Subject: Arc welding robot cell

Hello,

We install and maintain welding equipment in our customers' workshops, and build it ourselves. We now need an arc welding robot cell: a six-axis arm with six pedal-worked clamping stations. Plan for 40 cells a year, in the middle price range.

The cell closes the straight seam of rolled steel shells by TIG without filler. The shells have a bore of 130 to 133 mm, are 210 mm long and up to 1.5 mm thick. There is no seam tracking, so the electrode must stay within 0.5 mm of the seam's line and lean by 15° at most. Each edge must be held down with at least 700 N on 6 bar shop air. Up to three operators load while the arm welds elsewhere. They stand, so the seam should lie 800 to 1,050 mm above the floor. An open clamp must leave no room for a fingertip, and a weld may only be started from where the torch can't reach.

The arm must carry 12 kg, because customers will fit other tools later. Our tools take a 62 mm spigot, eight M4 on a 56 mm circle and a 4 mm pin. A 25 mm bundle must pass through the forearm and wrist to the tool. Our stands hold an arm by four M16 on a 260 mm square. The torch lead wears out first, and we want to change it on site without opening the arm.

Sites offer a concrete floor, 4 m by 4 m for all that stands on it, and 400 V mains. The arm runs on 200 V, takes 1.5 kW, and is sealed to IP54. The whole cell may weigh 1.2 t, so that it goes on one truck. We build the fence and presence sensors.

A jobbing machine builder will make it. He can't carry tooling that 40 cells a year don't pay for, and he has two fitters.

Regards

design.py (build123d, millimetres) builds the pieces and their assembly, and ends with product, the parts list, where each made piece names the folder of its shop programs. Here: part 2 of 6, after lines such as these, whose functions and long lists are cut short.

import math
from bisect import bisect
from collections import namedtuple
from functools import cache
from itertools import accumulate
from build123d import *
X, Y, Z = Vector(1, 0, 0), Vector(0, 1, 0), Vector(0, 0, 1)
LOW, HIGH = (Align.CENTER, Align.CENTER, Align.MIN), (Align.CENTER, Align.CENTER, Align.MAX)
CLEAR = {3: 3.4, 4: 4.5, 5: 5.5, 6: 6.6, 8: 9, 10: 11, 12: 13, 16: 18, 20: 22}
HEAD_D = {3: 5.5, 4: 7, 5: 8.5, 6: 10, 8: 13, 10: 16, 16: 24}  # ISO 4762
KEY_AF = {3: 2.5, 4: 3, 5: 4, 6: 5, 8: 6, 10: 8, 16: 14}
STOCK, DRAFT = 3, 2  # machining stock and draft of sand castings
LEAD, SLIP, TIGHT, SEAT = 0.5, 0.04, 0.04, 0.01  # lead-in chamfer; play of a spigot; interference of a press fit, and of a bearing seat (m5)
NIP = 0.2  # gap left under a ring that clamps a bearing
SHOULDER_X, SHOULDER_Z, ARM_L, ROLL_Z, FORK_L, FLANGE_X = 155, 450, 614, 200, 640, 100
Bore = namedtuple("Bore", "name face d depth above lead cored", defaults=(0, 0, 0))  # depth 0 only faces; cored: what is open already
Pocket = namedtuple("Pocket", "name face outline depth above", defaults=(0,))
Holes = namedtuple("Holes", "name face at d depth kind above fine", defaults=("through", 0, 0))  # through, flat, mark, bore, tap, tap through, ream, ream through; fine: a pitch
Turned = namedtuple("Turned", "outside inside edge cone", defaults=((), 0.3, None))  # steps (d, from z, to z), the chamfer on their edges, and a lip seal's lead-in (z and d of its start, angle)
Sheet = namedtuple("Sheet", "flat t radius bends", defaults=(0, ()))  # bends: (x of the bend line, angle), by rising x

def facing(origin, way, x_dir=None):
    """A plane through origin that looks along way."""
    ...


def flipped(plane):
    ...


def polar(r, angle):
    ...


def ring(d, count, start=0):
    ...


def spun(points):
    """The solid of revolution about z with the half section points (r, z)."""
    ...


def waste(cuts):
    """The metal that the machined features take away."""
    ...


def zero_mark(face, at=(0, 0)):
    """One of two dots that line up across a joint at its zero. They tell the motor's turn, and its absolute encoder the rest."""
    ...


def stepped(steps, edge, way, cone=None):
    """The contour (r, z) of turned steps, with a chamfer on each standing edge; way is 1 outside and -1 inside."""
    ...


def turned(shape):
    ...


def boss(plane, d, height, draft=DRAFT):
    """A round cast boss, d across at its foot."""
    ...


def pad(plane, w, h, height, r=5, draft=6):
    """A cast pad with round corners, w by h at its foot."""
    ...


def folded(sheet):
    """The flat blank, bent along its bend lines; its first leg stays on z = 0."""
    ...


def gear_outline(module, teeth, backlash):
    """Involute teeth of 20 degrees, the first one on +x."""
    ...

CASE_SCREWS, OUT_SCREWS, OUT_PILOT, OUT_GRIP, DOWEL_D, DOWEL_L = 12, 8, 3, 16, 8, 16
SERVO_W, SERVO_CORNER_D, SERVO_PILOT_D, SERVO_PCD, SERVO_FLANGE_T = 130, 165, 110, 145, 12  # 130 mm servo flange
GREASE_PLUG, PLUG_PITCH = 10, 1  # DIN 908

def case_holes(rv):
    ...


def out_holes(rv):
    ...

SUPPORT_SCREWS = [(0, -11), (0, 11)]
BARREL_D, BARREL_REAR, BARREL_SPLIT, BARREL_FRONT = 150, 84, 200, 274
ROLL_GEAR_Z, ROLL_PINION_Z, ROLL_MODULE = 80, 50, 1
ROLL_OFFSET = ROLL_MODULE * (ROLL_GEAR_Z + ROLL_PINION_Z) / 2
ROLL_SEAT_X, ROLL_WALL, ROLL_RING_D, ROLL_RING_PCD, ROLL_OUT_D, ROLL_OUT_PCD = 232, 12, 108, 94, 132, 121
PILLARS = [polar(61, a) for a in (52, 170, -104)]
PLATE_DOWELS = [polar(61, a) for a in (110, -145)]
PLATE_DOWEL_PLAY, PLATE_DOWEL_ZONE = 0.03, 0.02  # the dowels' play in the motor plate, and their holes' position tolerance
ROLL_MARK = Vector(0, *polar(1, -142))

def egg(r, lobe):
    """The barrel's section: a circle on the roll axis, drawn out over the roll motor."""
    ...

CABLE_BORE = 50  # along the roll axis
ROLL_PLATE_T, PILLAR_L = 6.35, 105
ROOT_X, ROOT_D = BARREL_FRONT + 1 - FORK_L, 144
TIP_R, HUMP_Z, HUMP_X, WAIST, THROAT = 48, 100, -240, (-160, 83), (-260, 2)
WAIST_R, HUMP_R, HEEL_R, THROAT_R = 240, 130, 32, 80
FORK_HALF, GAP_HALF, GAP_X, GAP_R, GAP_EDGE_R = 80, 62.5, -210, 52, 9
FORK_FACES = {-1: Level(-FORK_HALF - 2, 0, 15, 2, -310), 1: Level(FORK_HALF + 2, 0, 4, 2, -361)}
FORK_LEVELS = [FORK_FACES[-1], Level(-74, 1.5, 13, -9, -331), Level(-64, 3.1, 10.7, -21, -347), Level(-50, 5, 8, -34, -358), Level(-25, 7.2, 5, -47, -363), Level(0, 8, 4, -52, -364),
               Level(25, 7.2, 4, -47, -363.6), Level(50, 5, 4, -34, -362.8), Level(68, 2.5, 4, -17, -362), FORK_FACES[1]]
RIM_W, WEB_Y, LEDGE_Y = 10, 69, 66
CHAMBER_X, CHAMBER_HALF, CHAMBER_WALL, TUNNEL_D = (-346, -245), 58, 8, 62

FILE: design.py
WRIST_MOTOR_Z, BELT_Y, BELT_PITCH = 55, 82.5, 3
Belt = namedtuple("Belt", "length width driver driven")
BEND_BELT, TWIST_BELT = Belt(642, 6, 32, 30), Belt(789, 8, 18, 72)  # HTD 3M
BEND_BOSS_Y, BEND_SEAT_Y, BEND_CASE_D, BEND_FLANGE_D, BEND_CASE_PCD = 40, 54, 60, 74, 67
TRUNNION_BEARING, TRUNNION_Y, FLOAT = (50, 65, 7), 65, 0.5  # 6810; its outer ring slides in an H7 seat, and the reducer alone locates the wrist
WIRE_SLOT_X, WIRE_SLOT = -245, (46, 24)  # in the tunnel's roof
GROMMET_SEAT_X = (GAP_X - RIM_W, GAP_X + 5)  # the tunnel's mouth is cast with stock, and drilled out from the root for the liner's grommet
GASKET_T = 1  # the screws squeeze the gasket by 0.15; it is drawn as cut
MOUNT_SCREWS = [(-8, -28), (8, 28)]
LEAD_CLAMP_AT, LEAD_CLAMP_DIP, LEAD_D, LEAD_CLAMP_TAB = (-134, 40), 12, 21, 28  # x and z of its screw on the right prong, and its angle; the torch lead; from the screw to the lead
HUMP_LEVEL, HUMP_SLOPE = FORK_LEVELS[3], 0.12  # a second clamp sits on the hump
HUMP_CLAMP = facing((HUMP_X - 30, HUMP_LEVEL.y, HUMP_Z + HUMP_LEVEL.swell), Vector(0, -HUMP_SLOPE, 1), Vector(6, 4, 4 * HUMP_SLOPE))


def belt_centres(belt):
    """The distance between the pulleys that makes the belt taut."""
    straight = belt.length - BELT_PITCH * (belt.driver + belt.driven) / 2
    step = BELT_PITCH * (belt.driven - belt.driver) / (2 * math.pi)
    return (straight + math.sqrt(straight**2 - 8 * step**2)) / 4


def motor_x(belt):
    return -math.sqrt(belt_centres(belt) ** 2 - WRIST_MOTOR_Z**2)


def prong(side, y, x=0, z=0):
    """A plane that looks out of the left (1) or right (-1) prong. Its y runs against z on the left."""
    return facing((x, side * y, z), Y * side)


def fork_corners(level, inset):
    """The corners (x, z) of a side outline, from the top of the tip round to its underside."""
    tangent = lambda p, way: polar(TIP_R, math.degrees(math.atan2(p[1], p[0]) + way * math.acos(TIP_R / math.hypot(*p))))
    waist, rear = (WAIST[0], WAIST[1] - level.dip), level.rear + level.swell
    points = [Vector(p) for p in (tangent(waist, -1), waist, (HUMP_X, HUMP_Z), (rear, HUMP_Z), (rear, level.chin), THROAT, tangent(THROAT, 1))]
    inward = [Z.cross(b - a).normalized() for a, b in zip(points, points[1:])]
    moved = [p + (m + n) * ((inset - level.swell) / (1 + m.dot(n))) for p, m, n in zip(points, [inward[0], *inward], [*inward, inward[-1]])]
    return [(p.X, p.Y) for p in moved]


def fork_outline(side, inset, level=None):
    """An outline as seen from one side; without a level, that of this side's cover."""
    level = level or FORK_FACES[side]
    corners, less = [(x, -side * z) for x, z in fork_corners(level, inset)], inset - level.swell
    with BuildSketch() as outline:
        with BuildLine():
            Polyline(*corners)
            ThreePointArc(corners[-1], (TIP_R - less, 0), corners[0])
        make_face()
        for corner, r in zip(corners[1:], (WAIST_R + less, HUMP_R - less, HEEL_R - less, HEEL_R - less, THROAT_R + less)):
            fillet(outline.vertices().sort_by_distance((*corner, 0))[0], r)
    return outline.sketch


def fork_loft(wall=0):
    with BuildPart() as solid:
        loft([Plane.XZ.offset(-level.y) * fork_outline(-1, wall, level).face() for level in FORK_LEVELS])
    return solid.part


def cover_loft(side, *levels, ruled=True):
    """A cover's outline, lofted through levels (y, inset)."""
    with BuildPart() as solid:
        loft([prong(side, y) * fork_outline(side, inset).face() for y, inset in levels], ruled=ruled)
    return solid.part


def cover_screws(side):
    """Nine screws on the right cover, ten on the left."""
    c = [Vector(p) for p in fork_corners(FORK_FACES[side], RIM_W / 2 + 0.5)]
    along = [(0, 0.12), (0, 0.7), (1, 0.55), (3, 0.5), (5, 0.1), (5, 0.52), (5, 0.92)] + ([(2, 0.45), (4, 0.45)] if side > 0 else [(2, 0.5)])
    points = [c[k] + (c[k + 1] - c[k]) * f for k, f in along] + [Vector(TIP_R - RIM_W / 2 - 0.5, 0)]
    return [(round(p.X, 1), round(-side * p.Y, 1)) for p in points]


@cache
def fork_gap(more=0):
    """The room between the prongs, drawn on past the arm."""
    with BuildPart() as gap:
        with BuildSketch(Plane.XY.offset(-120)):
            with Locations((GAP_X + 250, 0)):
                RectangleRounded(500 + 2 * more, 2 * (GAP_HALF + more), GAP_R + more)
        extrude(amount=300)
    return gap.part


@cache
def upper_arm_outside():
    with BuildPart() as fork:
        add(fork_loft())
        add(fork_gap(), mode=Mode.SUBTRACT)
        cheeks = [face for face in fork.faces() if face.geom_type != GeomType.BSPLINE and abs(face.center().Y) < FORK_HALF]
        fillet([edge for edge in fork.edges() if sum(edge in face.edges() for face in cheeks) == 1], GAP_EDGE_R)
        add([cover_loft(side, (WEB_Y, RIM_W + 1), (FORK_HALF + 3, RIM_W)) for side in FORK_FACES], mode=Mode.SUBTRACT)
    with BuildPart() as arm:
        with BuildSketch(Plane((ROOT_X, 0, 0))) as root:
            Polygon((-STOCK - 2, 0), (170, 0), (170, TUNNEL_D / 2 + 1), (104, TUNNEL_D / 2 + 2), (17, ROOT_D / 2), (-STOCK + 0.5, ROOT_D / 2), align=None)
            for corner, r in (((104, TUNNEL_D / 2), THROAT_R), ((17, ROOT_D / 2), HEEL_R)):
                fillet(root.vertices().sort_by_distance(corner)[0], r)
        revolve(axis=Axis.X)
        add(fork_gap(), mode=Mode.SUBTRACT)
        add(fork.part)
        add(boss(flipped(prong(-1, WEB_Y)), 2 * TIP_R - 3, WEB_Y - BEND_BOSS_Y, 5))
        add(boss(prong(-1, BEND_BOSS_Y), BEND_CASE_D - 2 * STOCK, WEB_Y - BEND_BOSS_Y), mode=Mode.SUBTRACT)
        add(boss(prong(1, WEB_Y - 1), 2 * TIP_R - 14, TRUNNION_Y + TRUNNION_BEARING[2] + 3 - WEB_Y))
    return arm.part


@cache
def motor_chamber():
    """The room of the wrist motors, round the cable tunnel, with a window under each cover and a wire way into the tunnel."""
    with BuildPart() as room:
        add(fork_loft(CHAMBER_WALL))
        with Locations((CHAMBER_X[0], 0, 0)):
            Box(GAP_X - RIM_W - CHAMBER_X[0], 2 * CHAMBER_HALF, 3 * HUMP_Z, align=(Align.MIN, Align.CENTER, Align.CENTER), mode=Mode.INTERSECT)
        add(Solid.make_cylinder(TUNNEL_D / 2, 200, facing((ROOT_X, 0, 0), X)), mode=Mode.SUBTRACT)
        for side, belt in ((-1, BEND_BELT), (1, TWIST_BELT)):
            with BuildSketch(prong(side, 0, CHAMBER_X[1], WRIST_MOTOR_Z)):
                RectangleRounded(CHAMBER_X[1] - motor_x(belt) + 24, 44, 4, align=(Align.MAX, Align.CENTER))
            extrude(amount=WEB_Y + 1)
        with BuildSketch(Plane((WIRE_SLOT_X, 0, 0))):
            RectangleRounded(*WIRE_SLOT, 8)
        extrude(amount=TUNNEL_D / 2 + 2)
        add(Solid.make_cylinder(CABLE_BORE / 2, GROMMET_SEAT_X[0] - ROOT_X + 30, facing((ROOT_X - 30, 0, 0), X)))
        add(Solid.make_cylinder(CABLE_BORE / 2 - STOCK, 40, facing((GROMMET_SEAT_X[0], 0, 0), X)))
    return room.part


def upper_arm_cuts():
    root = facing((ROOT_X, 0, 0), -X)
    cuts = []
    for side, belt in ((-1, BEND_BELT), (1, TWIST_BELT)):
        with BuildSketch() as joint_face:
            with Locations((ROOT_X / 2 + 22, -side * 25)):
                Rectangle(440, 170)
        with BuildSketch() as ledge:
            RectangleRounded(56, 72, 14)
        mount = prong(side, LEDGE_Y, motor_x(belt), WRIST_MOTOR_Z)
        cuts += [
            Pocket("cover face", prong(side, FORK_HALF), joint_face.sketch, 0, STOCK),
            Holes("cover screws", prong(side, FORK_HALF), cover_screws(side), 4, 9, "tap"),
            Pocket("motor ledge", mount, ledge.sketch, 0, FORK_HALF - LEDGE_Y),
            Holes("motor mount screws", mount, MOUNT_SCREWS, 4, 7, "tap"),
        ]
    return cuts + [
        Bore("bend reducer room", prong(-1, BEND_SEAT_Y), BEND_FLANGE_D + 1, 0, FORK_HALF - BEND_SEAT_Y),
        Bore("bend reducer pilot", prong(-1, BEND_SEAT_Y), BEND_CASE_D, BEND_SEAT_Y - BEND_BOSS_Y + 1, 0, LEAD),
        Holes("lead clamp screw", prong(-1, WEB_Y), [LEAD_CLAMP_AT], 5, WEB_Y - GAP_HALF, "tap through"),
        Bore("trunnion face", prong(1, TRUNNION_Y + TRUNNION_BEARING[2]), BEND_FLANGE_D + 1, 0, FORK_HALF - TRUNNION_Y - TRUNNION_BEARING[2]),
        Bore("trunnion bearing seat", prong(1, TRUNNION_Y + TRUNNION_BEARING[2]), TRUNNION_BEARING[1], TRUNNION_BEARING[2] + FLOAT, 0, LEAD),
        Bore("trunnion way", prong(1, TRUNNION_Y), TRUNNION_BEARING[1] - 4, TRUNNION_Y - GAP_HALF + 1),
        Bore("root face", root, ROOT_D + 6, 0, STOCK + 3, 0, CABLE_BORE - 4),
        Bore("root pilot", root, 80, 3.5, 0, LEAD, CABLE_BORE - 4),
        Bore("guide tube seat", root.offset(-3.5), 56, 12, 0, LEAD, CABLE_BORE - 4),
        Holes("root screws", root, ring(ROLL_OUT_PCD, 8, 22.5), 5, 13, "tap"),
    ]


def upper_arm_jig_holes():
    marks = [facing(X * (ROOT_X + 5) + ROLL_MARK * (ROOT_D / 2), ROLL_MARK), facing((TIP_R + 1.7, GAP_HALF + GAP_EDGE_R + 1, 0), X)]
    grommet_seat = Holes("grommet seat", facing((GROMMET_SEAT_X[0], 0, 0), -X), [(0, 0)], CABLE_BORE, GROMMET_SEAT_X[1] - GROMMET_SEAT_X[0])
    return [Holes("bend reducer screws", prong(-1, BEND_SEAT_Y), ring(BEND_CASE_PCD, 10), 3, 10, "tap"), Holes("lead clamp screw", HUMP_CLAMP, [(0, 0)], 5, RIM_W, "tap through", 1), grommet_seat, *map(zero_mark, marks)]


@cache
def make_upper_arm():
    with BuildPart() as arm:
        add(upper_arm_outside())
        add(motor_chamber(), mode=Mode.SUBTRACT)
        add(waste(upper_arm_cuts() + upper_arm_jig_holes()), mode=Mode.SUBTRACT)
    return arm.part


COVER_Y, COVER_SEAT, COVER_H = FORK_HALF + GASKET_T, 4, 16
COVER_CROWN = [(-2, 0), (3, 0.4), (7.5, 2.4), (11.5, 7.5), (14.5, 16), (COVER_H, 26)]  # height over the joint face, and inset
COVER_ROOM = [(-2, RIM_W + 0.5), (7.5, RIM_W + 1.5), (10.5, 17), (COVER_H - 4, 26)]


@cache
def side_cover_casting(side):
    return [cover_loft(side, *[(COVER_Y + h, inset) for h, inset in levels], ruled=levels is COVER_ROOM) for levels in (COVER_CROWN, COVER_ROOM)]


def side_cover_cuts(side):
    with BuildSketch() as joint_face:
        with Locations((ROOT_X / 2 + 22, side * 25)):
            Rectangle(440, 170)
    return [
        Pocket("joint face", flipped(prong(side, COVER_Y)), joint_face.sketch, 0, STOCK),
        Holes("counterbores", prong(side, COVER_Y + COVER_SEAT), cover_screws(side), 7.6, 0, "flat", COVER_H - COVER_SEAT + 1),
        Holes("screw holes", prong(side, COVER_Y + COVER_SEAT), cover_screws(side), CLEAR[4], COVER_SEAT + 1),
    ]


def side_cover(side):
    outside, room = side_cover_casting(side)
    with BuildPart() as cover:
        add(outside)
        add(room, mode=Mode.SUBTRACT)
        add(waste(side_cover_cuts(side)), mode=Mode.SUBTRACT)
    return cover.part


@cache
def make_left_cover():
    return side_cover(1)


@cache
def make_right_cover():
    return side_cover(-1)


# ---------------------------------------------------------------- Wrist body; x is the twist axis
RING_D, RING_HALF, RING_X = 134, 60, (52, 84)
CHEEK_R, CHEEK_IN, BEND_CHEEK_Y = 32, 25, 38
TWIST_MODULE, TWIST_GEAR_Z, TWIST_PINION_Z = 0.8, 95, 17
BEVEL_MODULE, BEVEL_PINION_Z, BEVEL_GEAR_Z, BEVEL_FACE_W = 1, 16, 32, 6  # at the axis's peak torque, 360 MPa at the root and 1130 on the flank
TWIST_OFFSET = TWIST_MODULE * (TWIST_GEAR_Z + TWIST_PINION_Z) / 2
CROSS_ROLLER, CROSS_ROLLER_X = (90, 106, 8), 78
FRONT_SEAL, FRONT_SEAL_X, REAR_SEAL, REAR_SEAL_X = (100, 110, 5), 88, (55, 65, 5), 54
GEAR_ROOM_X = REAR_SEAL_X + REAR_SEAL[2]
# At the axis's peak torque the needle bearing takes 1.2 kN of its static 5.3, and the ball bearing, which locates the pinion, 0.3 of 1.4.
NEEDLE_BEARING, NEEDLE_X = (10, 14, 10), 47  # HK1010
PINION_BEARING, PINION_BEARING_X = (8, 22, 7), 17.5  # 608
# Its outer ring slides in an H7 seat, and a wave washer behind it holds the bevel gear on both flanks of its pinion with 42 N.
# The teeth push back with 4.4 N for each N m of the axis: the mesh has no play up to 9 N m, and above that the washer lies flat after 0.15
WAVE_WASHER, WAVE_FITTED, WAVE_FREE, WAVES = (17, 21.6, 0.3), 0.45, 1, 3
END_CAP, END_CAP_X = (24, 7), -29  # it shuts the way to both
BEND_OUT_D, BEND_OUT_Y, BEND_OUT_PCD = 52, 36, 30
BEVEL_ROOM_D, BEVEL_ROOM_L, TRUNNION_PCD = 38, 32, 44
RETAINER_SCREWS = [polar(61, way * a) for way in (1, -1) for a in (45, 75, 105, 135)]


def twist_face(x, y=0):
    return facing((x, y, 0), X)


@cache
def wrist_casting():
    front = RING_X[1] + 2
    with BuildPart() as cheeks:
        with BuildSketch(Plane.XZ):
            Circle(CHEEK_R)
            Polygon(polar(CHEEK_R, -98), (RING_X[0] + 2, -CHEEK_R - 8), (RING_X[0] + 2, CHEEK_R + 8), polar(CHEEK_R, 98), align=None)
        extrude(amount=80, both=True)
        with BuildSketch(Plane.XY):
            for side, out in ((1, RING_HALF), (-1, BEND_CHEEK_Y)):
                Polygon(*[(x, side * y) for x, y in ((-40, CHEEK_IN + 1), (60, CHEEK_IN - 1), (60, out + 4), (-40, out + 2))][::side], align=None)
        extrude(amount=60, both=True, mode=Mode.INTERSECT)
        add(flipped(twist_face(front)) * spun([(0, 0), (RING_D / 2 + 0.5, 0), (RING_D / 2 - 2.5, 130), (0, 130)]), mode=Mode.INTERSECT)
    with BuildPart() as wrist:
        add(boss(flipped(twist_face(front)), RING_D + 2, front - RING_X[0], 1.5))
        add(cheeks.part)
        add(pad(flipped(twist_face(front)), 2 * RING_HALF + 10, RING_D + 30, 130, 2, 1.3), mode=Mode.INTERSECT)
    return wrist.part


def wrist_cuts():
    front, behind = twist_face(RING_X[1]), flipped(twist_face(-CHEEK_R, TWIST_OFFSET))
    in_line = lambda name, d, x, kind: Holes(name, behind, [(0, 0)], d, x + CHEEK_R, kind, 1)
    with BuildSketch() as side:
        with Locations((26, 0)):
            Rectangle(130, 110)
    with BuildSketch() as cheek:
        with Locations((RING_X[0] - 55, 0)):
            RectangleRounded(109, 120, 12)
    return [
        Bore("front face", front, RING_D + 8, 0, STOCK),
        Bore("crossed roller seat", front, CROSS_ROLLER[1], RING_X[1] - CROSS_ROLLER_X, 0, LEAD),
        Bore("bearing shoulder", twist_face(CROSS_ROLLER_X), CROSS_ROLLER[1] - 5, 3),
        Bore("gear room", twist_face(CROSS_ROLLER_X - 3), 86, CROSS_ROLLER_X - 3 - GEAR_ROOM_X),
        Bore("rear seal seat", twist_face(GEAR_ROOM_X), REAR_SEAL[1], REAR_SEAL[2], 0, LEAD),
        Bore("cable way", twist_face(REAR_SEAL_X), REAR_SEAL[0] + 3, 3),
        Holes("pinion room", twist_face(GEAR_ROOM_X), [(TWIST_OFFSET, 0)], 16, 0, "flat", CROSS_ROLLER_X + 1 - GEAR_ROOM_X),
        in_line("end cap seat", END_CAP[0], PINION_BEARING_X - 1, "bore"),
        in_line("ball bearing seat", PINION_BEARING[1] + SEAT, PINION_BEARING_X + PINION_BEARING[2] + WAVE_FITTED, "bore"),
        in_line("needle bearing's way", NEEDLE_BEARING[1] + 0.5, NEEDLE_X, "flat"),
        in_line("pinion's way", NEEDLE_BEARING[1] - 0.5, GEAR_ROOM_X + 0.5, "flat"),
        in_line("needle bearing seat", NEEDLE_BEARING[1] - 3 * SEAT, NEEDLE_X + NEEDLE_BEARING[2], "bore"),
        Holes("seal ring screws", front, RETAINER_SCREWS, 3, 7, "tap"),
        Pocket("left side", prong(1, RING_HALF), side.sketch, 0, 9),
        Bore("bevel room", prong(1, RING_HALF), BEVEL_ROOM_D, BEVEL_ROOM_L, 0, LEAD),
        Holes("trunnion screws", prong(1, RING_HALF), ring(TRUNNION_PCD, 4, 45), 3, 9, "tap"),
        zero_mark(prong(1, RING_HALF, RING_X[0] + 4)),
        Pocket("right side", prong(-1, RING_HALF), side.sketch, 0, 9),
        Pocket("right cheek", prong(-1, BEND_CHEEK_Y), cheek.sketch, 0, 5),
        Bore("bend output pilot", prong(-1, BEND_CHEEK_Y), BEND_OUT_D, BEND_CHEEK_Y - BEND_OUT_Y, 0, LEAD),
        Holes("bend output screws", prong(-1, BEND_OUT_Y), ring(BEND_OUT_PCD, 8), 4, BEND_OUT_Y - CHEEK_IN + 1, "tap through"),
    ]


@cache
def make_wrist_body():
    with BuildPart() as wrist:
        add(wrist_casting())
        add(waste(wrist_cuts()), mode=Mode.SUBTRACT)
    return wrist.part


# ---------------------------------------------------------------- Standard parts
@cache
def cap_screw(d, length):
    """ISO 4762."""
    with BuildPart() as screw:
        Cylinder(d / 2, length, align=HIGH)
        Cylinder(HEAD_D[d] / 2, d, align=LOW)
        with BuildSketch(Plane.XY.offset(d)):
            RegularPolygon(KEY_AF[d] / 2, 6, major_radius=False)
        extrude(amount=-0.55 * d, mode=Mode.SUBTRACT)
    return screw.part


@cache
def set_screw(d, length):
    """ISO 4026."""
    with BuildPart() as screw:
        Cylinder(d / 2, length, align=HIGH)
        with BuildSketch():
            RegularPolygon(d / 4, 6, major_radius=False)
        extrude(amount=-d / 2, mode=Mode.SUBTRACT)
    return screw.part


@cache
def make_grease_plug():
    with BuildPart() as plug:
        Cylinder(GREASE_PLUG / 2, 8, align=HIGH)
        Cylinder(7, 3, align=LOW)
        with BuildSketch(Plane.XY.offset(3)):
            RegularPolygon(2.5, 6, major_radius=False)
        extrude(amount=-5, mode=Mode.SUBTRACT)
    return plug.part


@cache
def hex_nut(d, af, height):
    with BuildPart() as nut:
        with BuildSketch():
            RegularPolygon(af / 2, 6, major_radius=False)
            Circle(d / 2, mode=Mode.SUBTRACT)
        extrude(amount=height)
    return nut.part


@cache
def rod(d, z0, z1):
    return turned(Turned([(d, z0, z1)]))


@cache
def washer(bore, d, t):
    return turned(Turned([(d, 0, t)], [(bore, 0, t)], 0))


def raceway(bore, d, width, play=0, inset=0):
    """The steps of the inner ring's outside: two lands with the groove between them."""
    land, groove = (bore + share * (d - bore) + play for share in (0.32, 0.24))
    return [(land, inset, width / 3 + play / 2), (groove, width / 3 + play / 2, 2 * width / 3 - play / 2), (land, 2 * width / 3 - play / 2, width - inset)]


@cache
def inner_ring(bore, d, width):
    return spun(stepped(raceway(bore, d, width), 0, 1) + stepped([(bore, 0, width)], 0.2, -1)[::-1])


@cache
def outer_ring(bore, d, width):
    """With the shields, which lie a little back. The balls or rollers are drawn as a rib in the inner ring's groove."""
    rim = d - 0.3 * (d - bore)
    inside = stepped([(rim, 0, 0.3), *raceway(bore, d, width, 0.1, 0.3), (rim, width - 0.3, width)], 0, -1)
    return spun(stepped([(d, 0, width)], 0.2, 1) + inside[::-1])


@cache
def needle_bearing(bore, d, width):
    """The needles are drawn as a sleeve."""
    return turned(Turned([(d, 0, width)], [(bore + 0.6, 0, 1), (bore + 2 * SEAT, 1, width - 1), (bore + 0.6, width - 1, width)]))


@cache
def snap_ring(bore, d, t):
    with BuildPart() as clip:
        with BuildSketch():
            Circle(d / 2)
            Circle(bore / 2, mode=Mode.SUBTRACT)
            with Locations((bore / 2, 0)):
                Rectangle(2 * (d - bore), 4, mode=Mode.SUBTRACT)
        extrude(amount=t)
    return clip.part


@cache
def make_wave_washer():
    """As fitted. Its crests and troughs are drawn as flat steps."""
    bore, d, t = WAVE_WASHER
    with BuildPart() as spring:
        for k in range(2 * WAVES):
            with BuildSketch(Plane.XZ.rotated((0, 0, k * 180 / WAVES))):
                with Locations((bore / 2, k % 2 * (WAVE_FITTED - t))):
                    Rectangle((d - bore) / 2, t, align=Align.MIN)
            revolve(axis=Axis.Z, revolution_arc=180 / WAVES)
    return spring.part


@cache
def end_cap(d, width):
    return spun([(0, 0), (d / 2, 0), (d / 2, width - 1), (d / 2 - 0.5, width), (d / 2 - 2, width), (d / 2 - 2, 2), (0, 2)])


@cache
def lip_seal(bore, d, width):
    r, out = bore / 2, d / 2
    return spun([(r + 0.8, 0), (out, 0), (out, width), (out - 1.4, width), (out - 1.4, 1.4), (r + 2, 1.4), (r + 1.6, width - 0.5), (r, width - 0.8), (r, width - 1.8)])


@cache
def o_ring(bore, cord):
    with BuildPart() as seal:
        Torus((bore + cord) / 2, cord / 2)
    return seal.part


def d_section(d, flat):
    """A round with one flat, which lies flat from the axis on +x."""
    with BuildSketch() as section:
        Circle(d / 2)
        with Locations((flat + d / 2, 0)):
            Rectangle(d, d, mode=Mode.SUBTRACT)
    return section.sketch


def milled_flat(flat, z0, z1):
    with BuildSketch() as strip:
        Rectangle(30, z1 - z0)
    return Pocket("flat", facing((flat, 0, (z0 + z1) / 2), X), strip.sketch, 0, 1.5)


def machined(blank, cuts):
    with BuildPart() as piece:
        add(blank)
        add(waste(cuts), mode=Mode.SUBTRACT)
    return piece.part


def toothed(blank, module, teeth, z0, z1):
    with BuildPart() as gear:
        add(blank)
        with BuildSketch(Plane.XY.offset(z0)):
            Circle(module * (teeth / 2 + 2))
            add(gear_outline(module, teeth, BACKLASH), mode=Mode.SUBTRACT)
        extrude(amount=z1 - z0, mode=Mode.SUBTRACT)
    return gear.part


BACKLASH = 0.04  # off each tooth: the centres of a pair may close by 0.11

# ---------------------------------------------------------------- Servo motors; z = 0 is the flange's face, and the shaft points to +z
STATOR_L = {"turn": 88, "shoulder": 112, "elbow": 68}  # 0.85, 1.3 and 0.45 kW
SERVO_BRAKE, SERVO_ENCODER = (104, 40), (84, 32)  # diameter, length
SERVO_SHAFT_D, SERVO_SHAFT_L, SERVO_KEY = 19, 30, 6  # key to DIN 6885
POWER_SOCKET_X, SIGNAL_SOCKET_X, SOCKET_Y = 65, 54, -8
SMALL_W, SMALL_PILOT_D, SMALL_FLANGE_T, SMALL_SHAFT_D, SMALL_SHAFT_L, SMALL_FLAT = 40, 30, 5, 8, 23, 3.5  # 40 mm servo flange
SMALL_HOLES = ring(46, 2, 45)
SMALL_STATOR_L, SMALL_BRAKE_L, SMALL_ENCODER_L = {"roll": 54, "wrist": 46}, 28, 20

@cache
def servo_stator(length):
    with BuildPart() as stator:
        with BuildSketch():
            Rectangle(SERVO_W, SERVO_W)
            Circle(SERVO_CORNER_D / 2, mode=Mode.INTERSECT)
            with Locations(ring(SERVO_PCD, 4, 45)):
                Circle(CLEAR[8] / 2, mode=Mode.SUBTRACT)
        extrude(amount=-SERVO_FLANGE_T)
        with BuildSketch():
            RegularPolygon(SERVO_W / 2 - 4, 8, major_radius=False, rotation=22.5)
        extrude(amount=-length)
        Cylinder((SERVO_PILOT_D - SLIP) / 2, 6, align=LOW)
        Cylinder(12.55, 40, mode=Mode.SUBTRACT)
        with Locations((0, 0, -18)):
            Cylinder(33, length, align=HIGH, mode=Mode.SUBTRACT)
    return stator.part


@cache
def servo_rotor(length):
    with BuildPart() as rotor:
        add(turned(Turned([(10, -length - 56, -length - 34), (17, -length - 34, -length + 6), (64, -length + 6, -22), (25, -22, 7), (SERVO_SHAFT_D, 7, SERVO_SHAFT_L)])))
        add([rod(76, -length - 14, -length - 10), rod(44, -length - 55, -length - 53)])  # brake disc and code disc
        with Locations((SERVO_SHAFT_D / 2 - 0.5, 0, 19)):
            Box(SERVO_KEY, SERVO_KEY, 18)
        with Locations((0, 0, SERVO_SHAFT_L)):
            Cylinder(3, 18, align=HIGH, mode=Mode.SUBTRACT)
    return rotor.part


def servo_socket(x, z, d):
    """An angled socket on the motor's side; its mouth looks along +y."""
    with BuildPart() as socket:
        with Locations((x - 9, SOCKET_Y - 14, z)):
            Box(24, 20, d)
        add(Solid.make_cylinder(d / 2, 26, facing((x, SOCKET_Y, z), -Y)))
    return socket.part


@cache
def make_servo_brake():
    d, length = SERVO_BRAKE
    with BuildPart() as brake:
        add(turned(Turned([(d, -length, 0)], [(17.1, -length, -14.3), (80, -14.3, -9.7), (17.1, -9.7, 0)], 0)))
        add(servo_socket(POWER_SOCKET_X, -length / 2, 21))
    return brake.part


@cache
def make_servo_encoder():
    d, length = SERVO_ENCODER
    with BuildPart() as encoder:
        Cylinder(d / 2, length, align=HIGH)
        fillet(encoder.edges().group_by(Axis.Z)[0], 5)
        Cylinder(26, 22, align=HIGH, mode=Mode.SUBTRACT)
        add(servo_socket(SIGNAL_SOCKET_X, -length / 2, 15))
    return encoder.part


def small_section():
    with BuildSketch() as section:
        RectangleRounded(SMALL_W, SMALL_W, 4)
        with Locations([(x + math.copysign(4, x), y + math.copysign(4, y)) for x, y in SMALL_HOLES]):
            RectangleRounded(16, 16, 3.9, mode=Mode.SUBTRACT)
    return section.sketch


@cache
def small_stator(length):
    with BuildPart() as stator:
        extrude(small_section(), amount=length, dir=-Z)
        with BuildSketch():
            RectangleRounded(SMALL_W, SMALL_W, 4)
            with Locations(SMALL_HOLES):
                Circle(CLEAR[4] / 2, mode=Mode.SUBTRACT)
        extrude(amount=-SMALL_FLANGE_T)
        Cylinder((SMALL_PILOT_D - SLIP) / 2, 2.5, align=LOW)
        Cylinder(SMALL_SHAFT_D / 2 + 0.05, 20, mode=Mode.SUBTRACT)
        with Locations((0, 0, -8)):
            Cylinder(10, length, align=HIGH, mode=Mode.SUBTRACT)
    return stator.part


@cache
def small_rotor(length):
    return machined(turned(Turned([(6, -length - 32, -length + 3), (19, -length + 3, -10), (SMALL_SHAFT_D, -10, SMALL_SHAFT_L)])), [milled_flat(SMALL_FLAT, 3.5, SMALL_SHAFT_L)])


@cache
def make_small_brake():
    with BuildPart() as brake:
        extrude(small_section(), amount=SMALL_BRAKE_L, dir=-Z)
        Hole(3.05)
    return brake.part


@cache
def make_small_encoder():
    with BuildPart() as encoder:
        extrude(small_section(), amount=SMALL_ENCODER_L, dir=-Z)
        Cylinder(8, 7, align=HIGH, mode=Mode.SUBTRACT)
    return encoder.part


# ---------------------------------------------------------------- Reducers
O_CORD, O_GROOVE, O_RING_Z = 2, (2.7, 1.6), -8
INPUT_GEAR_END = 76


def reducer_case(rv):
    spigot, groove = rv.spigot_d - SLIP, (O_RING_Z - O_GROOVE[0] / 2, O_RING_Z + O_GROOVE[0] / 2)
    top = rv.out_z - OUT_PILOT - 2
    outside = [(spigot, -rv.spigot_l, groove[0]), (rv.spigot_d - 2 * O_GROOVE[1], *groove), (spigot, groove[1], 0), (rv.flange_d, 0, rv.flange_t), (rv.spigot_d, rv.flange_t, top)]
    inside = [(rv.out_d + 0.1, -rv.spigot_l, -2), (rv.out_d - 9.9, -2, 20), (rv.out_d + 0.1, 20, top)]
    return machined(turned(Turned(outside, inside, 0)), [Holes("case holes", Plane.XY.offset(rv.flange_t), case_holes(rv), CLEAR[rv.case_screw], rv.flange_t)])


def reducer_taps(rv):
    return Holes("output threads", Plane.XY.offset(rv.out_z), out_holes(rv), rv.out_screw, 17)


def reducer_output(rv):
    start = 2 - rv.spigot_l
    shape = Turned([(rv.out_d - SLIP, start, -2.05), (rv.out_d - 10, -2.05, 20.05), (rv.out_d - SLIP, 20.05, rv.out_z)], [(38, start, 0), (22, 0, rv.out_z)], 0)
    return machined(turned(shape), [reducer_taps(rv), Holes("dowel", Plane.XY.offset(rv.out_z), [(rv.out_pcd / 2, 0)], DOWEL_D + 0.02, DOWEL_L / 2 + 1)])


@cache
def make_input_gear():
    """It comes with its reducer, and is keyed and screwed to the motor's shaft."""
    shape = Turned([(34, 7, 38), (17, 38, 62), (20, 62, INPUT_GEAR_END)], [(SERVO_SHAFT_D, 7, SERVO_SHAFT_L + 1), (CLEAR[6], SERVO_SHAFT_L + 1, INPUT_GEAR_END)], 0)
    with BuildPart() as gear:
        add(toothed(turned(shape), 1, 18, 62, INPUT_GEAR_END))
        with Locations((SERVO_SHAFT_D / 2 - 0.2, 0, 7)):
            Box(SERVO_KEY, SERVO_KEY, SERVO_SHAFT_L - 6, align=LOW, mode=Mode.SUBTRACT)
    return gear.part


# The hollow strain wave reducer of the roll axis; z = 0 is its seat in the casing.
ROLL_OUT_Z, ROLL_FLANGE_T, ROLL_INPUT_Z, ROLL_INPUT_D, ROLL_BORE = ROOT_X + FORK_L - ROLL_SEAT_X, 15, -19, 72, 56
ROLL_RING_TAPS = Holes("ring threads", facing((0, 0, 0), -Z), ring(ROLL_RING_PCD, 8, 22.5), 5, 10)
ROLL_INPUT_TAPS = Holes("gear threads", facing((0, 0, ROLL_INPUT_Z), -Z), ring(64, 6), 3, 8)


@cache
def make_roll_ring():
    top = ROLL_OUT_Z - ROLL_FLANGE_T - 0.1
    return machined(turned(Turned([(ROLL_RING_D - SLIP, 0, top)], [(ROLL_INPUT_D + 0.1, 0, 4), (84.1, 4, 15), (96.1, 15, 23), (84.1, 23, top)], 0)), [ROLL_RING_TAPS])


@cache
def make_roll_output():
    back = ROLL_OUT_Z - ROLL_FLANGE_T
    shape = Turned([(84, 4.5, 15.05), (96, 15.05, 22.95), (84, 22.95, back), (ROLL_OUT_D, back, ROLL_OUT_Z), (80 - SLIP, ROLL_OUT_Z, ROLL_OUT_Z + 3)], [(82, 4.5, back), (ROLL_BORE, back, ROLL_OUT_Z + 3)], 0)
    return machined(turned(shape), [Holes("flange holes", Plane.XY.offset(ROLL_OUT_Z), ring(ROLL_OUT_PCD, 8, 22.5), CLEAR[5], ROLL_FLANGE_T)])


@cache
def make_roll_wave_generator():
    return machined(turned(Turned([(ROLL_INPUT_D - SLIP, ROLL_INPUT_Z, 4.1), (81.9, 4.1, 14)], [(ROLL_BORE, ROLL_INPUT_Z, 14)], 0)), [ROLL_INPUT_TAPS])


# The strain wave reducer of the bend axis; z runs out along the bend axis from the wrist centre, to the right.
BEND_CASE_END, BEND_CUP_FLOOR, BEND_CAM_Z = 61, 42, (50, 58)


@cache
def make_bend_ring():
    shape = Turned([(BEND_CASE_D - SLIP, BEND_BOSS_Y - 1, BEND_SEAT_Y), (BEND_FLANGE_D, BEND_SEAT_Y, BEND_CASE_END)],
                   [(BEND_OUT_D + 0.1, BEND_BOSS_Y - 1, 40.95), (55.1, 40.95, 45.05), (44.1, 45.05, 58.5), (50, 58.5, BEND_CASE_END)], 0)
    return machined(turned(shape), [Holes("flange holes", Plane.XY.offset(BEND_CASE_END), ring(BEND_CASE_PCD, 10), CLEAR[3], BEND_CASE_END - BEND_SEAT_Y)])


@cache
def make_bend_output():
    shape = Turned([(BEND_OUT_D - SLIP, BEND_OUT_Y, 41), (55, 41, 45), (44, 45, 58)], [(SMALL_BEARING[1] - 1, BEND_OUT_Y, BEND_CUP_FLOOR), (42.6, BEND_CUP_FLOOR, 58)], 0)
    seat = Bore("floating seat", Plane.XY.offset(BEND_CUP_FLOOR), SMALL_BEARING[1] + SEAT, BEND_CUP_FLOOR - BEND_OUT_Y, 0, LEAD)
    return machined(turned(shape), [seat, Holes("output holes", Plane.XY.offset(BEND_CUP_FLOOR), ring(BEND_OUT_PCD, 8), CLEAR[4], BEND_CUP_FLOOR - BEND_OUT_Y)])


@cache
def make_bend_wave_generator():
    with BuildPart() as cam:
        with BuildSketch(Plane.XY.offset(BEND_CAM_Z[0])):
            Circle(21.25)
            add(d_section(12, 5), mode=Mode.SUBTRACT)
        extrude(amount=BEND_CAM_Z[1] - BEND_CAM_Z[0])
    return cam.part


# ---------------------------------------------------------------- Roll drive
ROLL_FACE_W = 8
ROLL_GEAR_TEETH = (ROLL_INPUT_Z - ROLL_FACE_W, ROLL_INPUT_Z)
ROLL_GEAR = Turned([(ROLL_MODULE * (ROLL_GEAR_Z + 2), *ROLL_GEAR_TEETH), (76, ROLL_INPUT_Z, ROLL_INPUT_Z + 2.5)], [(ROLL_BORE, *ROLL_GEAR_TEETH), (ROLL_INPUT_D, ROLL_INPUT_Z, ROLL_INPUT_Z + 2.5)])
ROLL_GEAR_HOLES = [Holes("screw holes", Plane.XY.offset(ROLL_INPUT_Z), ROLL_INPUT_TAPS.at, CLEAR[3], ROLL_FACE_W + 1)]
ROLL_MOTOR_X = BARREL_SPLIT - ROLL_PLATE_T
ROLL_PINION_TEETH = tuple(z + ROLL_SEAT_X - ROLL_MOTOR_X for z in ROLL_GEAR_TEETH)
ROLL_PINION = Turned([(19, 4, ROLL_PINION_TEETH[0]), (ROLL_MODULE * (ROLL_PINION_Z + 2), *ROLL_PINION_TEETH)], [(SMALL_SHAFT_D, 4, ROLL_PINION_TEETH[1])])
SET_SCREW_Z, PINION_SCREW_Z, SET_SCREW_L = 7.3, 8.8, 5
ROLL_PINION_HOLES = [Holes("set screw", facing((9.5, 0, PINION_SCREW_Z), X), [(0, 0)], 4, 6.5, "tap through")]
GUIDE_TUBE = Turned([(54, -88, 3.5), (56 + 2 * TIGHT, 3.5, 15.5)], [(CABLE_BORE, -88, 15.5)], cone=(-88, CABLE_BORE + 1.4, 20))
TUBE_BUSH_L = 8  # a round-lipped bush in the tube's mouth spares the wrist's cables
TUBE_SEAL = (54, 64, 5)
ROLL_PORTS = [polar(46, angle) for angle in (138, -70)]
ROLL_SUPPORT = facing((0, 46, ROLL_PLATE_T), Z, -Y)


@cache
def make_roll_gear():
    return machined(toothed(turned(ROLL_GEAR), ROLL_MODULE, ROLL_GEAR_Z, *ROLL_GEAR_TEETH), ROLL_GEAR_HOLES)


@cache
def make_roll_pinion():
    return machined(toothed(turned(ROLL_PINION), ROLL_MODULE, ROLL_PINION_Z, *ROLL_PINION_TEETH), ROLL_PINION_HOLES)


@cache
def make_guide_tube():
    return turned(GUIDE_TUBE)


@cache
def make_tube_bush():
    with BuildPart() as bush:
        add(turned(Turned([(GUIDE_TUBE.cone[1], -4, 0), (CABLE_BORE + TIGHT, 0, TUBE_BUSH_L)], [(CABLE_BORE - 3, -4, TUBE_BUSH_L)], 0)))
        fillet(bush.edges().group_by(Axis.Z)[0].sort_by(SortBy.RADIUS)[0], 2)
    return bush.part


def roll_plate_sheet():
    with BuildSketch() as flat:
        add(egg(68, 34))
        Circle(TUBE_SEAL[1] / 2 - 1, mode=Mode.SUBTRACT)
        with Locations((ROLL_OFFSET, 0)):
            Circle(SMALL_PILOT_D / 2 - 1, mode=Mode.SUBTRACT)
    return Sheet(flat.sketch, ROLL_PLATE_T)


def roll_plate_cuts():
    top, motor = Plane.XY.offset(ROLL_PLATE_T), Plane((ROLL_OFFSET, 0, ROLL_PLATE_T))
    return [
        Bore("seal seat", top, TUBE_SEAL[1], ROLL_PLATE_T + 0.5, 0, LEAD, TUBE_SEAL[1] - 2),
        Bore("motor pilot", motor, SMALL_PILOT_D, ROLL_PLATE_T + 0.5, 0, LEAD, SMALL_PILOT_D - 2),
        Holes("motor screws", motor, [(x, -y) for x, y in SMALL_HOLES], 4, ROLL_PLATE_T, "tap through"),
        Holes("pillar holes", top, PILLARS, CLEAR[5], ROLL_PLATE_T),
        Holes("cable holder screws", ROLL_SUPPORT, SUPPORT_SCREWS, 6, ROLL_PLATE_T, "tap through"),
        Holes("grease ports", top, ROLL_PORTS, GREASE_PLUG, ROLL_PLATE_T, "tap through", fine=PLUG_PITCH),
        Holes("dowels", top, PLATE_DOWELS, 4 + PLATE_DOWEL_PLAY, ROLL_PLATE_T, "ream through"),
    ]


@cache
def make_roll_motor_plate():
    return machined(folded(roll_plate_sheet()), roll_plate_cuts())


# ---------------------------------------------------------------- Tool line way
# A liner, open at both ends, runs from the fork through the roll axis and out of the motor cover: a tool's lines pass in it. It turns with the upper arm.
# The wrist's harness lies outside it, in the sealed ring between liner and guide tube, where it winds by less than half a turn. z = 0 is the upper arm's root.
LINER_D, LINER_WALL, LINER_Z = 32, 1.5, (BARREL_REAR - FORK_L - ROOT_X - 2, GAP_X + 3 - ROOT_X)
LINER_SEAL, LINER_GRIP = (LINER_D, CABLE_BORE, 7), 0.8  # the grommet's bore is this much under size
LINER_TIE_X = WIRE_SLOT_X - 12


@cache
def make_liner():
    return turned(Turned([(LINER_D, *LINER_Z)], [(LINER_D - 2 * LINER_WALL, *LINER_Z)], LEAD))


@cache
def make_liner_grommet():
    r, bore = CABLE_BORE / 2, (LINER_D - LINER_GRIP) / 2
    return spun([(bore, -10), (r - 1, -10), (r, -8), (r, 0), (r + 3, 0), (r + 2, 2), (bore, 2)])


# ---------------------------------------------------------------- Wrist drives; z runs out along the bend axis from the wrist centre
MOUNT_T = 4.76
BEND_BEARING, BEND_BEARING_Y = (15, 28, 7), 63  # 6902
SMALL_BEARING = (6, 13, 5)  # 686
INPUT_BEARING, INPUT_BEARINGS = (17, 26, 5), (64, 71)  # 6803
PULLEY_BORE, PULLEY_FLAT, SHAFT_END, PULLEY_WEB = 10, 4, 82.5, 83
PULLEY_FACE, BELT_LAND, BELT_BACK, GROOVE_DEPTH = 10, 0.381, 0.8, 1.28  # HTD 3M
SHAFT_THREAD = Holes("end screw", Plane.XY.offset(SHAFT_END), [(0, 0)], 4, 10, "tap")
SMALL_JOURNAL_D = SMALL_BEARING[0] + SEAT / 2  # k5
BEND_SHAFT = Turned([(SMALL_JOURNAL_D, 37, BEND_CUP_FLOOR), (8, BEND_CUP_FLOOR, BEND_CAM_Z[0]), (12 - SLIP, *BEND_CAM_Z), (18, BEND_CAM_Z[1], BEND_BEARING_Y), (BEND_BEARING[0] + SEAT, BEND_BEARING_Y, 69.8), (PULLEY_BORE, 69.8, SHAFT_END)])
# The 6902 locates the bend shaft, between the plate's shoulder and a snap ring. The 686 is pressed on the shaft first, and its outer ring slides in a plain bore.
BORE_RING = (25.7, 29.2, 1.2)  # SB 28
BORE_GROOVE = (BORE_RING[1], BEND_BEARING_Y - BORE_RING[2] - 0.1, BEND_BEARING_Y)
BEND_PLATE = Turned([(50 - SLIP, 59, BEND_CASE_END), (BEND_FLANGE_D, BEND_CASE_END, 66), (38, 66, 72)], [(BEND_BEARING[1] - SEAT, 59, BEND_BEARING_Y + BEND_BEARING[2]), (25, BEND_BEARING_Y + BEND_BEARING[2], 72)])
BEND_PLATE_HOLES = [Holes("screw holes", Plane.XY.offset(66), ring(BEND_CASE_PCD, 10), CLEAR[3], 6)]
INPUT_RIB, TRUNNION_END = (INPUT_BEARINGS[0] + INPUT_BEARING[2], INPUT_BEARINGS[1]), INPUT_BEARINGS[1] + INPUT_BEARING[2]
TRUNNION = Turned([(BEVEL_ROOM_D - SLIP, RING_HALF - 2, RING_HALF), (TRUNNION_BEARING[0] + SEAT, RING_HALF, 72), (54, 72, TRUNNION_END)], [(INPUT_BEARING[1], RING_HALF - 2, INPUT_RIB[0]), (24, *INPUT_RIB), (INPUT_BEARING[1], INPUT_RIB[1], TRUNNION_END)])
INPUT_SPACER = Turned([(19.8, *INPUT_RIB)], [(INPUT_BEARING[0] + 0.1, *INPUT_RIB)], 0.2)  # takes the pulley screw's pull past the balls
TRUNNION_HOLES = [Holes("counterbores", Plane.XY.offset(72.5), ring(TRUNNION_PCD, 4, 45), 6, 0, "flat", 4), Holes("screw holes", Plane.XY.offset(72.5), ring(TRUNNION_PCD, 4, 45), CLEAR[3], 13)]
Bevel = namedtuple("Bevel", "teeth mate bore flat hub_d back phase")  # back: the mounting distance, which a shim sets
BEVEL_PINION, BEVEL_GEAR, SHIM_T = Bevel(BEVEL_PINION_Z, BEVEL_GEAR_Z, 6, 2.5, 11, 17.7, 0.5), Bevel(BEVEL_GEAR_Z, BEVEL_PINION_Z, 8, 3.3, 14, 17, 0), 0.5
TWIST_COLLAR = TWIST_OFFSET + BEVEL_PINION.back + SHIM_T
TWIST_SHAFT = Turned([(BEVEL_PINION.bore - SLIP, 56, TWIST_COLLAR), (19.5, TWIST_COLLAR, INPUT_BEARINGS[0]), (INPUT_BEARING[0] + SEAT, INPUT_BEARINGS[0], TRUNNION_END - 0.2), (PULLEY_BORE, TRUNNION_END - 0.2, SHAFT_END)])

# On the twist axis and beside it, z runs forward from the wrist centre.
TWIST_TEETH, BEVEL_FRONT, PINION_SEAT_D = (61.5, 75.2), 6, PINION_BEARING[0] - SEAT
PINION_END = BEVEL_FRONT + 0.5  # the end screw clamps bevel gear, shim and inner ring against the shoulder
PINION_SHAFT = Turned([(PINION_SEAT_D, PINION_END, PINION_BEARING_X + PINION_BEARING[2]), (NEEDLE_BEARING[0], PINION_BEARING_X + PINION_BEARING[2], TWIST_TEETH[0]), (TWIST_MODULE * (TWIST_PINION_Z + 2), *TWIST_TEETH)])
PINION_THREAD = Holes("end screw", facing((0, 0, PINION_END), -Z), [(0, 0)], 4, 8, "tap")
CLAMP_RING_T, FLANGE_NECK_D = 2.28, 58
GEAR_FRONT, GEAR_BACK, GEAR_D = CROSS_ROLLER_X - CLAMP_RING_T, 66.8, TWIST_MODULE * (TWIST_GEAR_Z + 2)
# The twist gear is split. Three springs turn the loose half against pins in the fixed half, so that each half bears on one flank of the pinion:
# no play up to 2.7 N m, or 6 N at the electrode. The loose half meshes first, and the flange is wound on by two teeth before it is pushed home.
SPLIT_T, SPLIT_HUB_D, SNAP_RING = 5, 56, (54.8, 59.4, 1.5)
SPLIT_BACK = GEAR_BACK - SPLIT_T
SNAP_GROOVE = (SNAP_RING[0], SPLIT_BACK - 0.1 - SNAP_RING[2], SPLIT_BACK - 0.1)
Spring = namedtuple("Spring", "wire outer active_coils free_length fitted_length")
GEAR_SPRING, SPRING_R, SPRING_ANGLES = Spring(0.7, 4, 10, 16.2, 12), 31.5, (30, 150, 270)
SPRING_POCKET, SPRING_DEPTH, SPRING_PIN = (4.6, 21, 1.85), 4.2, (3, 8)
SPRING_START = SPRING_POCKET[1] / 2 - 0.85 - GEAR_SPRING.fitted_length  # its far end seats in the pocket's round corners
TWIST_GEAR = Turned([(REAR_SEAL[0], RING_X[0], GEAR_ROOM_X + 0.2), (SPLIT_HUB_D - SLIP, GEAR_ROOM_X + 0.2, GEAR_BACK), (GEAR_D, GEAR_BACK, GEAR_FRONT)], [(CABLE_BORE, RING_X[0], 72), (FLANGE_NECK_D, 72, GEAR_FRONT)], 0.15,
                    cone=(RING_X[0], REAR_SEAL[0] - 4, 25))
SPLIT_GEAR = Turned([(GEAR_D, SPLIT_BACK, GEAR_BACK)], [(SPLIT_HUB_D, SPLIT_BACK, GEAR_BACK)])
FLANGE_TIES = ring(69, 6)
SPRING_PINS = [tuple(Vector(SPRING_R, SPRING_START - SPRING_PIN[0] / 2).rotate(Axis.Z, angle))[:2] for angle in SPRING_ANGLES]
TWIST_GEAR_HOLES = [Holes("flange screws", Plane.XY.offset(GEAR_FRONT), FLANGE_TIES, 3, GEAR_FRONT - GEAR_BACK, "tap through"),
                    Holes("spring pins", facing((0, 0, GEAR_BACK), -Z), [(x, -y) for x, y in SPRING_PINS], SPRING_PIN[0], SPRING_PIN[1] / 2, "ream")]
SPIGOT_D, SPIGOT_L, TOOL_PCD = 62, 5, 56
TOOL_SCREWS, TOOL_PIN = ring(TOOL_PCD, 8, 22.5), [(0, TOOL_PCD / 2)]
TOOL_FLANGE = Turned([(FLANGE_NECK_D - SLIP, 72.5, CROSS_ROLLER_X + NIP), (CROSS_ROLLER[0], CROSS_ROLLER_X + NIP, 86), (95, 86, 87.5), (FRONT_SEAL[0], 87.5, FLANGE_X - SPIGOT_L), (SPIGOT_D - SLIP, FLANGE_X - SPIGOT_L, FLANGE_X)], [(CABLE_BORE, 72.5, FLANGE_X)],
                     cone=(FLANGE_X - SPIGOT_L, FRONT_SEAL[0] - 5.5, 30))
TOOL_FLANGE_HOLES = [
    Holes("counterbores", Plane.XY.offset(89), FLANGE_TIES, 6, 0, "flat", 7),
    Holes("gear screws", Plane.XY.offset(89), FLANGE_TIES, CLEAR[3], 11.5),
    Holes("tool screws", Plane.XY.offset(FLANGE_X), TOOL_SCREWS, 4, 8, "tap"),
    Holes("tool pin", Plane.XY.offset(FLANGE_X), TOOL_PIN, 4, 6, "ream"),
    zero_mark(Plane.XY.offset(FLANGE_X - SPIGOT_L), (0, FRONT_SEAL[0] / 2 - 5)),
]
RETAINER_END = 94
SEAL_RING = Turned([(RING_D + 1, RING_X[1] + NIP, RETAINER_END)], [(CROSS_ROLLER[1], RING_X[1] + NIP, 86), (102, 86, FRONT_SEAL_X), (FRONT_SEAL[1], FRONT_SEAL_X, RETAINER_END)], LEAD)


def motor_mount_sheet():
    with BuildSketch() as flat:
        RectangleRounded(48, 68, 12)
        Circle(SMALL_PILOT_D / 2 + 0.15, mode=Mode.SUBTRACT)
        with Locations(MOUNT_SCREWS):
            SlotCenterToCenter(4, CLEAR[4], mode=Mode.SUBTRACT)  # for the belt's tension
    return Sheet(flat.sketch, MOUNT_T)


MOUNT_HOLES = [Holes("motor screws", Plane.XY.offset(MOUNT_T), SMALL_HOLES, 4, MOUNT_T, "tap through")]


@cache
def make_motor_mount():
    return machined(folded(motor_mount_sheet()), MOUNT_HOLES)


def bend_shaft_flats():
    return [milled_flat(5, BEND_CAM_Z[0] - 2, BEND_CAM_Z[1]), milled_flat(PULLEY_FLAT, 69.8, SHAFT_END + 1)]


@cache
def make_bend_shaft():
    return machined(turned(BEND_SHAFT), [*bend_shaft_flats(), SHAFT_THREAD])


@cache
def make_bend_bearing_plate():
    d, z0, z1 = BORE_GROOVE
    with BuildPart() as plate:
        add(turned(BEND_PLATE))
        with Locations((0, 0, z0)):
            Cylinder(d / 2, z1 - z0, align=LOW, mode=Mode.SUBTRACT)
        add(waste(BEND_PLATE_HOLES), mode=Mode.SUBTRACT)
    return plate.part


@cache
def make_bearing_housing():
    return machined(turned(TRUNNION), TRUNNION_HOLES)


def twist_shaft_flats():
    return [milled_flat(BEVEL_PINION.flat, 54, TWIST_COLLAR), milled_flat(PULLEY_FLAT, TRUNNION_END - 0.2, SHAFT_END + 1)]


@cache
def make_twist_shaft():
    return machined(turned(TWIST_SHAFT), [*twist_shaft_flats(), SHAFT_THREAD])


def pinion_shaft_flats():
    return [milled_flat(BEVEL_GEAR.flat, PINION_END - 1, BEVEL_GEAR.back + SHIM_T / 2)]


@cache
def make_twist_pinion():
    return machined(toothed(turned(PINION_SHAFT), TWIST_MODULE, TWIST_PINION_Z, *TWIST_TEETH), [*pinion_shaft_flats(), PINION_THREAD])


@cache
def make_input_spacer():
    return turned(INPUT_SPACER)


@cache
def make_twist_gear():
    with BuildPart() as gear:
        add(toothed(turned(TWIST_GEAR), TWIST_MODULE, TWIST_GEAR_Z, GEAR_BACK, GEAR_FRONT))
        with BuildSketch(Plane.XY.offset(SNAP_GROOVE[1])):
            Circle(SNAP_RING[1] / 2)
            Circle(SNAP_GROOVE[0] / 2, mode=Mode.SUBTRACT)
        extrude(amount=SNAP_RING[2], mode=Mode.SUBTRACT)
        add(waste(TWIST_GEAR_HOLES), mode=Mode.SUBTRACT)
    return gear.part


def spring_pockets():
    with BuildSketch() as pocket:
        RectangleRounded(*SPRING_POCKET)
    return [Pocket("spring pocket", facing((*polar(SPRING_R, angle), GEAR_BACK), Z, Vector(*polar(1, angle))), pocket.sketch, SPRING_DEPTH) for angle in SPRING_ANGLES]


@cache
def make_split_gear():
    return machined(toothed(turned(SPLIT_GEAR), TWIST_MODULE, TWIST_GEAR_Z, SPLIT_BACK, GEAR_BACK), spring_pockets())


@cache
def make_gear_spring():
    return washer(GEAR_SPRING.outer - 2 * GEAR_SPRING.wire, GEAR_SPRING.outer, GEAR_SPRING.fitted_length)


def clamp_ring_sheet():
    with BuildSketch() as flat:
        Circle(CROSS_ROLLER[0] / 2 + 2.5)
        Circle(FLANGE_NECK_D / 2 + 0.15, mode=Mode.SUBTRACT)
        with Locations(FLANGE_TIES):
            Circle(CLEAR[3] / 2, mode=Mode.SUBTRACT)
    return Sheet(flat.sketch, CLAMP_RING_T)


@cache
def make_clamp_ring():
    return folded(clamp_ring_sheet())


@cache
def make_tool_flange():
    return machined(turned(TOOL_FLANGE), TOOL_FLANGE_HOLES)


def seal_ring_cuts():
    with BuildSketch() as side:
        Rectangle(90, 24)
    seat = Plane.XY.offset(RETAINER_END - 3.5)
    return [
        Holes("counterbores", seat, RETAINER_SCREWS, 6, 0, "flat", 4),
        Holes("screw holes", seat, RETAINER_SCREWS, CLEAR[3], 7),
        zero_mark(Plane.XY.offset(RETAINER_END), (0, FRONT_SEAL[1] / 2 + 3)),
        *[Pocket("side flat", facing((way * RING_HALF, 0, RETAINER_END - 5), X * way), side.sketch, 0, RING_D / 2 + 1 - RING_HALF) for way in (1, -1)],
    ]


@cache
def make_seal_ring():
    return machined(turned(SEAL_RING), seal_ring_cuts())


def bevel_gear(bevel):
    """A straight bevel gear with a D bore; the apex of its cone is the origin. The pair is sold lapped; its teeth are drawn thin, with flat flanks."""
    r, height, hub = BEVEL_MODULE * bevel.teeth / 2, BEVEL_MODULE * bevel.mate / 2, bevel.hub_d / 2
    cone = math.hypot(r, height)
    toe = 1 - BEVEL_FACE_W / cone
    heel = lambda h, w=0: Vector(r + h * height / cone, w, height - h * r / cone)
    flank = [(h * BEVEL_MODULE, w * BEVEL_MODULE) for h, w in ((-1.4, 0.85), (0, 0.7), (0.9, 0.28))]
    corners = [heel(h, w) for h, w in flank] + [heel(h, -w) for h, w in flank[::-1]]
    tooth = Solid.make_loft([Wire.make_polygon([p * f for p in corners]) for f in (toe, 1)], ruled=True)
    root, back = heel(-1.25 * BEVEL_MODULE), heel(-3 * BEVEL_MODULE)
    front = round(root.Z * toe - 0.3)
    with BuildPart() as gear:
        add(spun([(0, front), (root.X * toe - 1, front), (root.X * toe, root.Z * toe), (root.X, root.Z), (max(back.X, hub), back.Z), (hub, back.Z), (hub, bevel.back), (0, bevel.back)]))
        with PolarLocations(0, bevel.teeth, bevel.phase * 360 / bevel.teeth):
            add(tooth)
        extrude(d_section(bevel.bore, bevel.flat), amount=bevel.back, dir=Z, mode=Mode.SUBTRACT)
    return gear.part


def pulley(teeth, hub_d, hub_start, on_motor):
    """An HTD 3M pulley. On a motor it has flanges and a set screw, on a shaft a D bore and a recess for the end screw."""
    r, z0, z1 = teeth * BELT_PITCH / (2 * math.pi) - BELT_LAND, BELT_Y - PULLEY_FACE / 2, BELT_Y + PULLEY_FACE / 2
    with BuildPart() as wheel:
        with BuildSketch(Plane.XY.offset(z0)):
            Circle(r)
            with PolarLocations(r, teeth):
                Rectangle(2 * GROOVE_DEPTH, 1.9, mode=Mode.SUBTRACT)
        extrude(amount=PULLEY_FACE)
        add(Solid.make_cylinder(hub_d / 2, z0 - hub_start, Plane.XY.offset(hub_start)))
        if on_motor:
            with Locations((0, 0, z0 - 0.5), (0, 0, z1 + 0.5)):
                Cylinder(r + 2, 1)
            add(Solid.make_cylinder(SMALL_SHAFT_D / 2, 100), mode=Mode.SUBTRACT)
            add(Solid.make_cylinder(2, hub_d, facing((0, 0, LEDGE_Y + SET_SCREW_Z), X)), mode=Mode.SUBTRACT)
        else:
            extrude(d_section(PULLEY_BORE, PULLEY_FLAT), amount=100, dir=Z, mode=Mode.SUBTRACT)
            add(Solid.make_cylinder(r - 5, 10, Plane.XY.offset(PULLEY_WEB)), mode=Mode.SUBTRACT)
    return wheel.part


def timing_belt(belt):
    """The belt's back, round the driven pulley at the origin and the driver on +x; its teeth are left off."""
    centres, (big, small) = belt_centres(belt), (n * BELT_PITCH / (2 * math.pi) for n in (belt.driven, belt.driver))
    angle = math.degrees(math.acos((big - small) / centres))
    with BuildPart() as loop:
        with BuildSketch(Plane.XY.offset(BELT_Y)):
            for out, mode in ((BELT_BACK, Mode.ADD), (-BELT_LAND, Mode.SUBTRACT)):
                (ax, ay), (bx, by) = polar(big + out, angle), polar(small + out, angle)
                with BuildLine():
                    ThreePointArc((ax, ay), (-big - out, 0), (ax, -ay))
                    Line((ax, -ay), (centres + bx, -by))
                    ThreePointArc((centres + bx, -by), (centres + small + out, 0), (centres + bx, by))
                    Line((centres + bx, by), (ax, ay))
                make_face(mode=mode)
        extrude(amount=belt.width / 2, both=True)
    return loop.part


# ---------------------------------------------------------------- Torch; it hangs along -z of the tool's frame
HOLDER_HUB_R, HOLDER_FOOT_R, HOLDER_X, HOLDER_EDGE, HOLDER_RIM = 43, 25, (FLANGE_X - 4, FLANGE_X + 30), 3, 9
HOLDER_TAPER_Z, HOLDER_TAPER = -90, 4  # from here its back slopes toward the foot, by this angle
HOLDER_HOLE_D, HOLDER_DISH_D, HOLDER_SEAT_X = 40, 68, FLANGE_X + 10
HOLDER_RECESS, HOLDER_RECESS_DEPTH = (-72, -180), 16  # the centres of its round ends
TORCH_X, TORCH_D, TORCH_TOP, TORCH_NOSE, CUP_END, TIP_Z = 160, 34, -172, -398, -432, -440
CLAMP_Z, CLAMP_H, CLAMP_W, CLAMP_END, CLAMP_SLIT = -230, 42, 42, 191, 2
TORCH_NECK, BOOT_END = CLAMP_Z + CLAMP_H / 2 + 2, -110
CLAMP_SCREWS, CLAMP_SCREW_SEAT = [(y, -CLAMP_Z) for y in (-13, 13)], flipped(twist_face(HOLDER_X[1] - 15))
PINCH_SCREWS = [(CLAMP_END - 8.5, dz) for dz in (-11, 11)]


def taper_outline(top, bottom, inset=0):
    """The bracket's tapering outline, between round ends at two heights."""
    lean = math.degrees(math.asin((HOLDER_HUB_R - HOLDER_FOOT_R) / CLAMP_Z))
    big, small = (HOLDER_HUB_R - inset - (HOLDER_HUB_R - HOLDER_FOOT_R) * z / CLAMP_Z for z in (top, bottom))
    (ax, ay), (bx, by) = polar(big, lean), polar(small, lean)
    with BuildSketch() as outline:
        with BuildLine():
            ThreePointArc((ax, top + ay), (0, top + big), (-ax, top + ay))
            Line((-ax, top + ay), (-bx, bottom + by))
            ThreePointArc((-bx, bottom + by), (0, bottom - small), (bx, bottom + by))
            Line((bx, bottom + by), (ax, top + ay))
        make_face()
    return outline.sketch
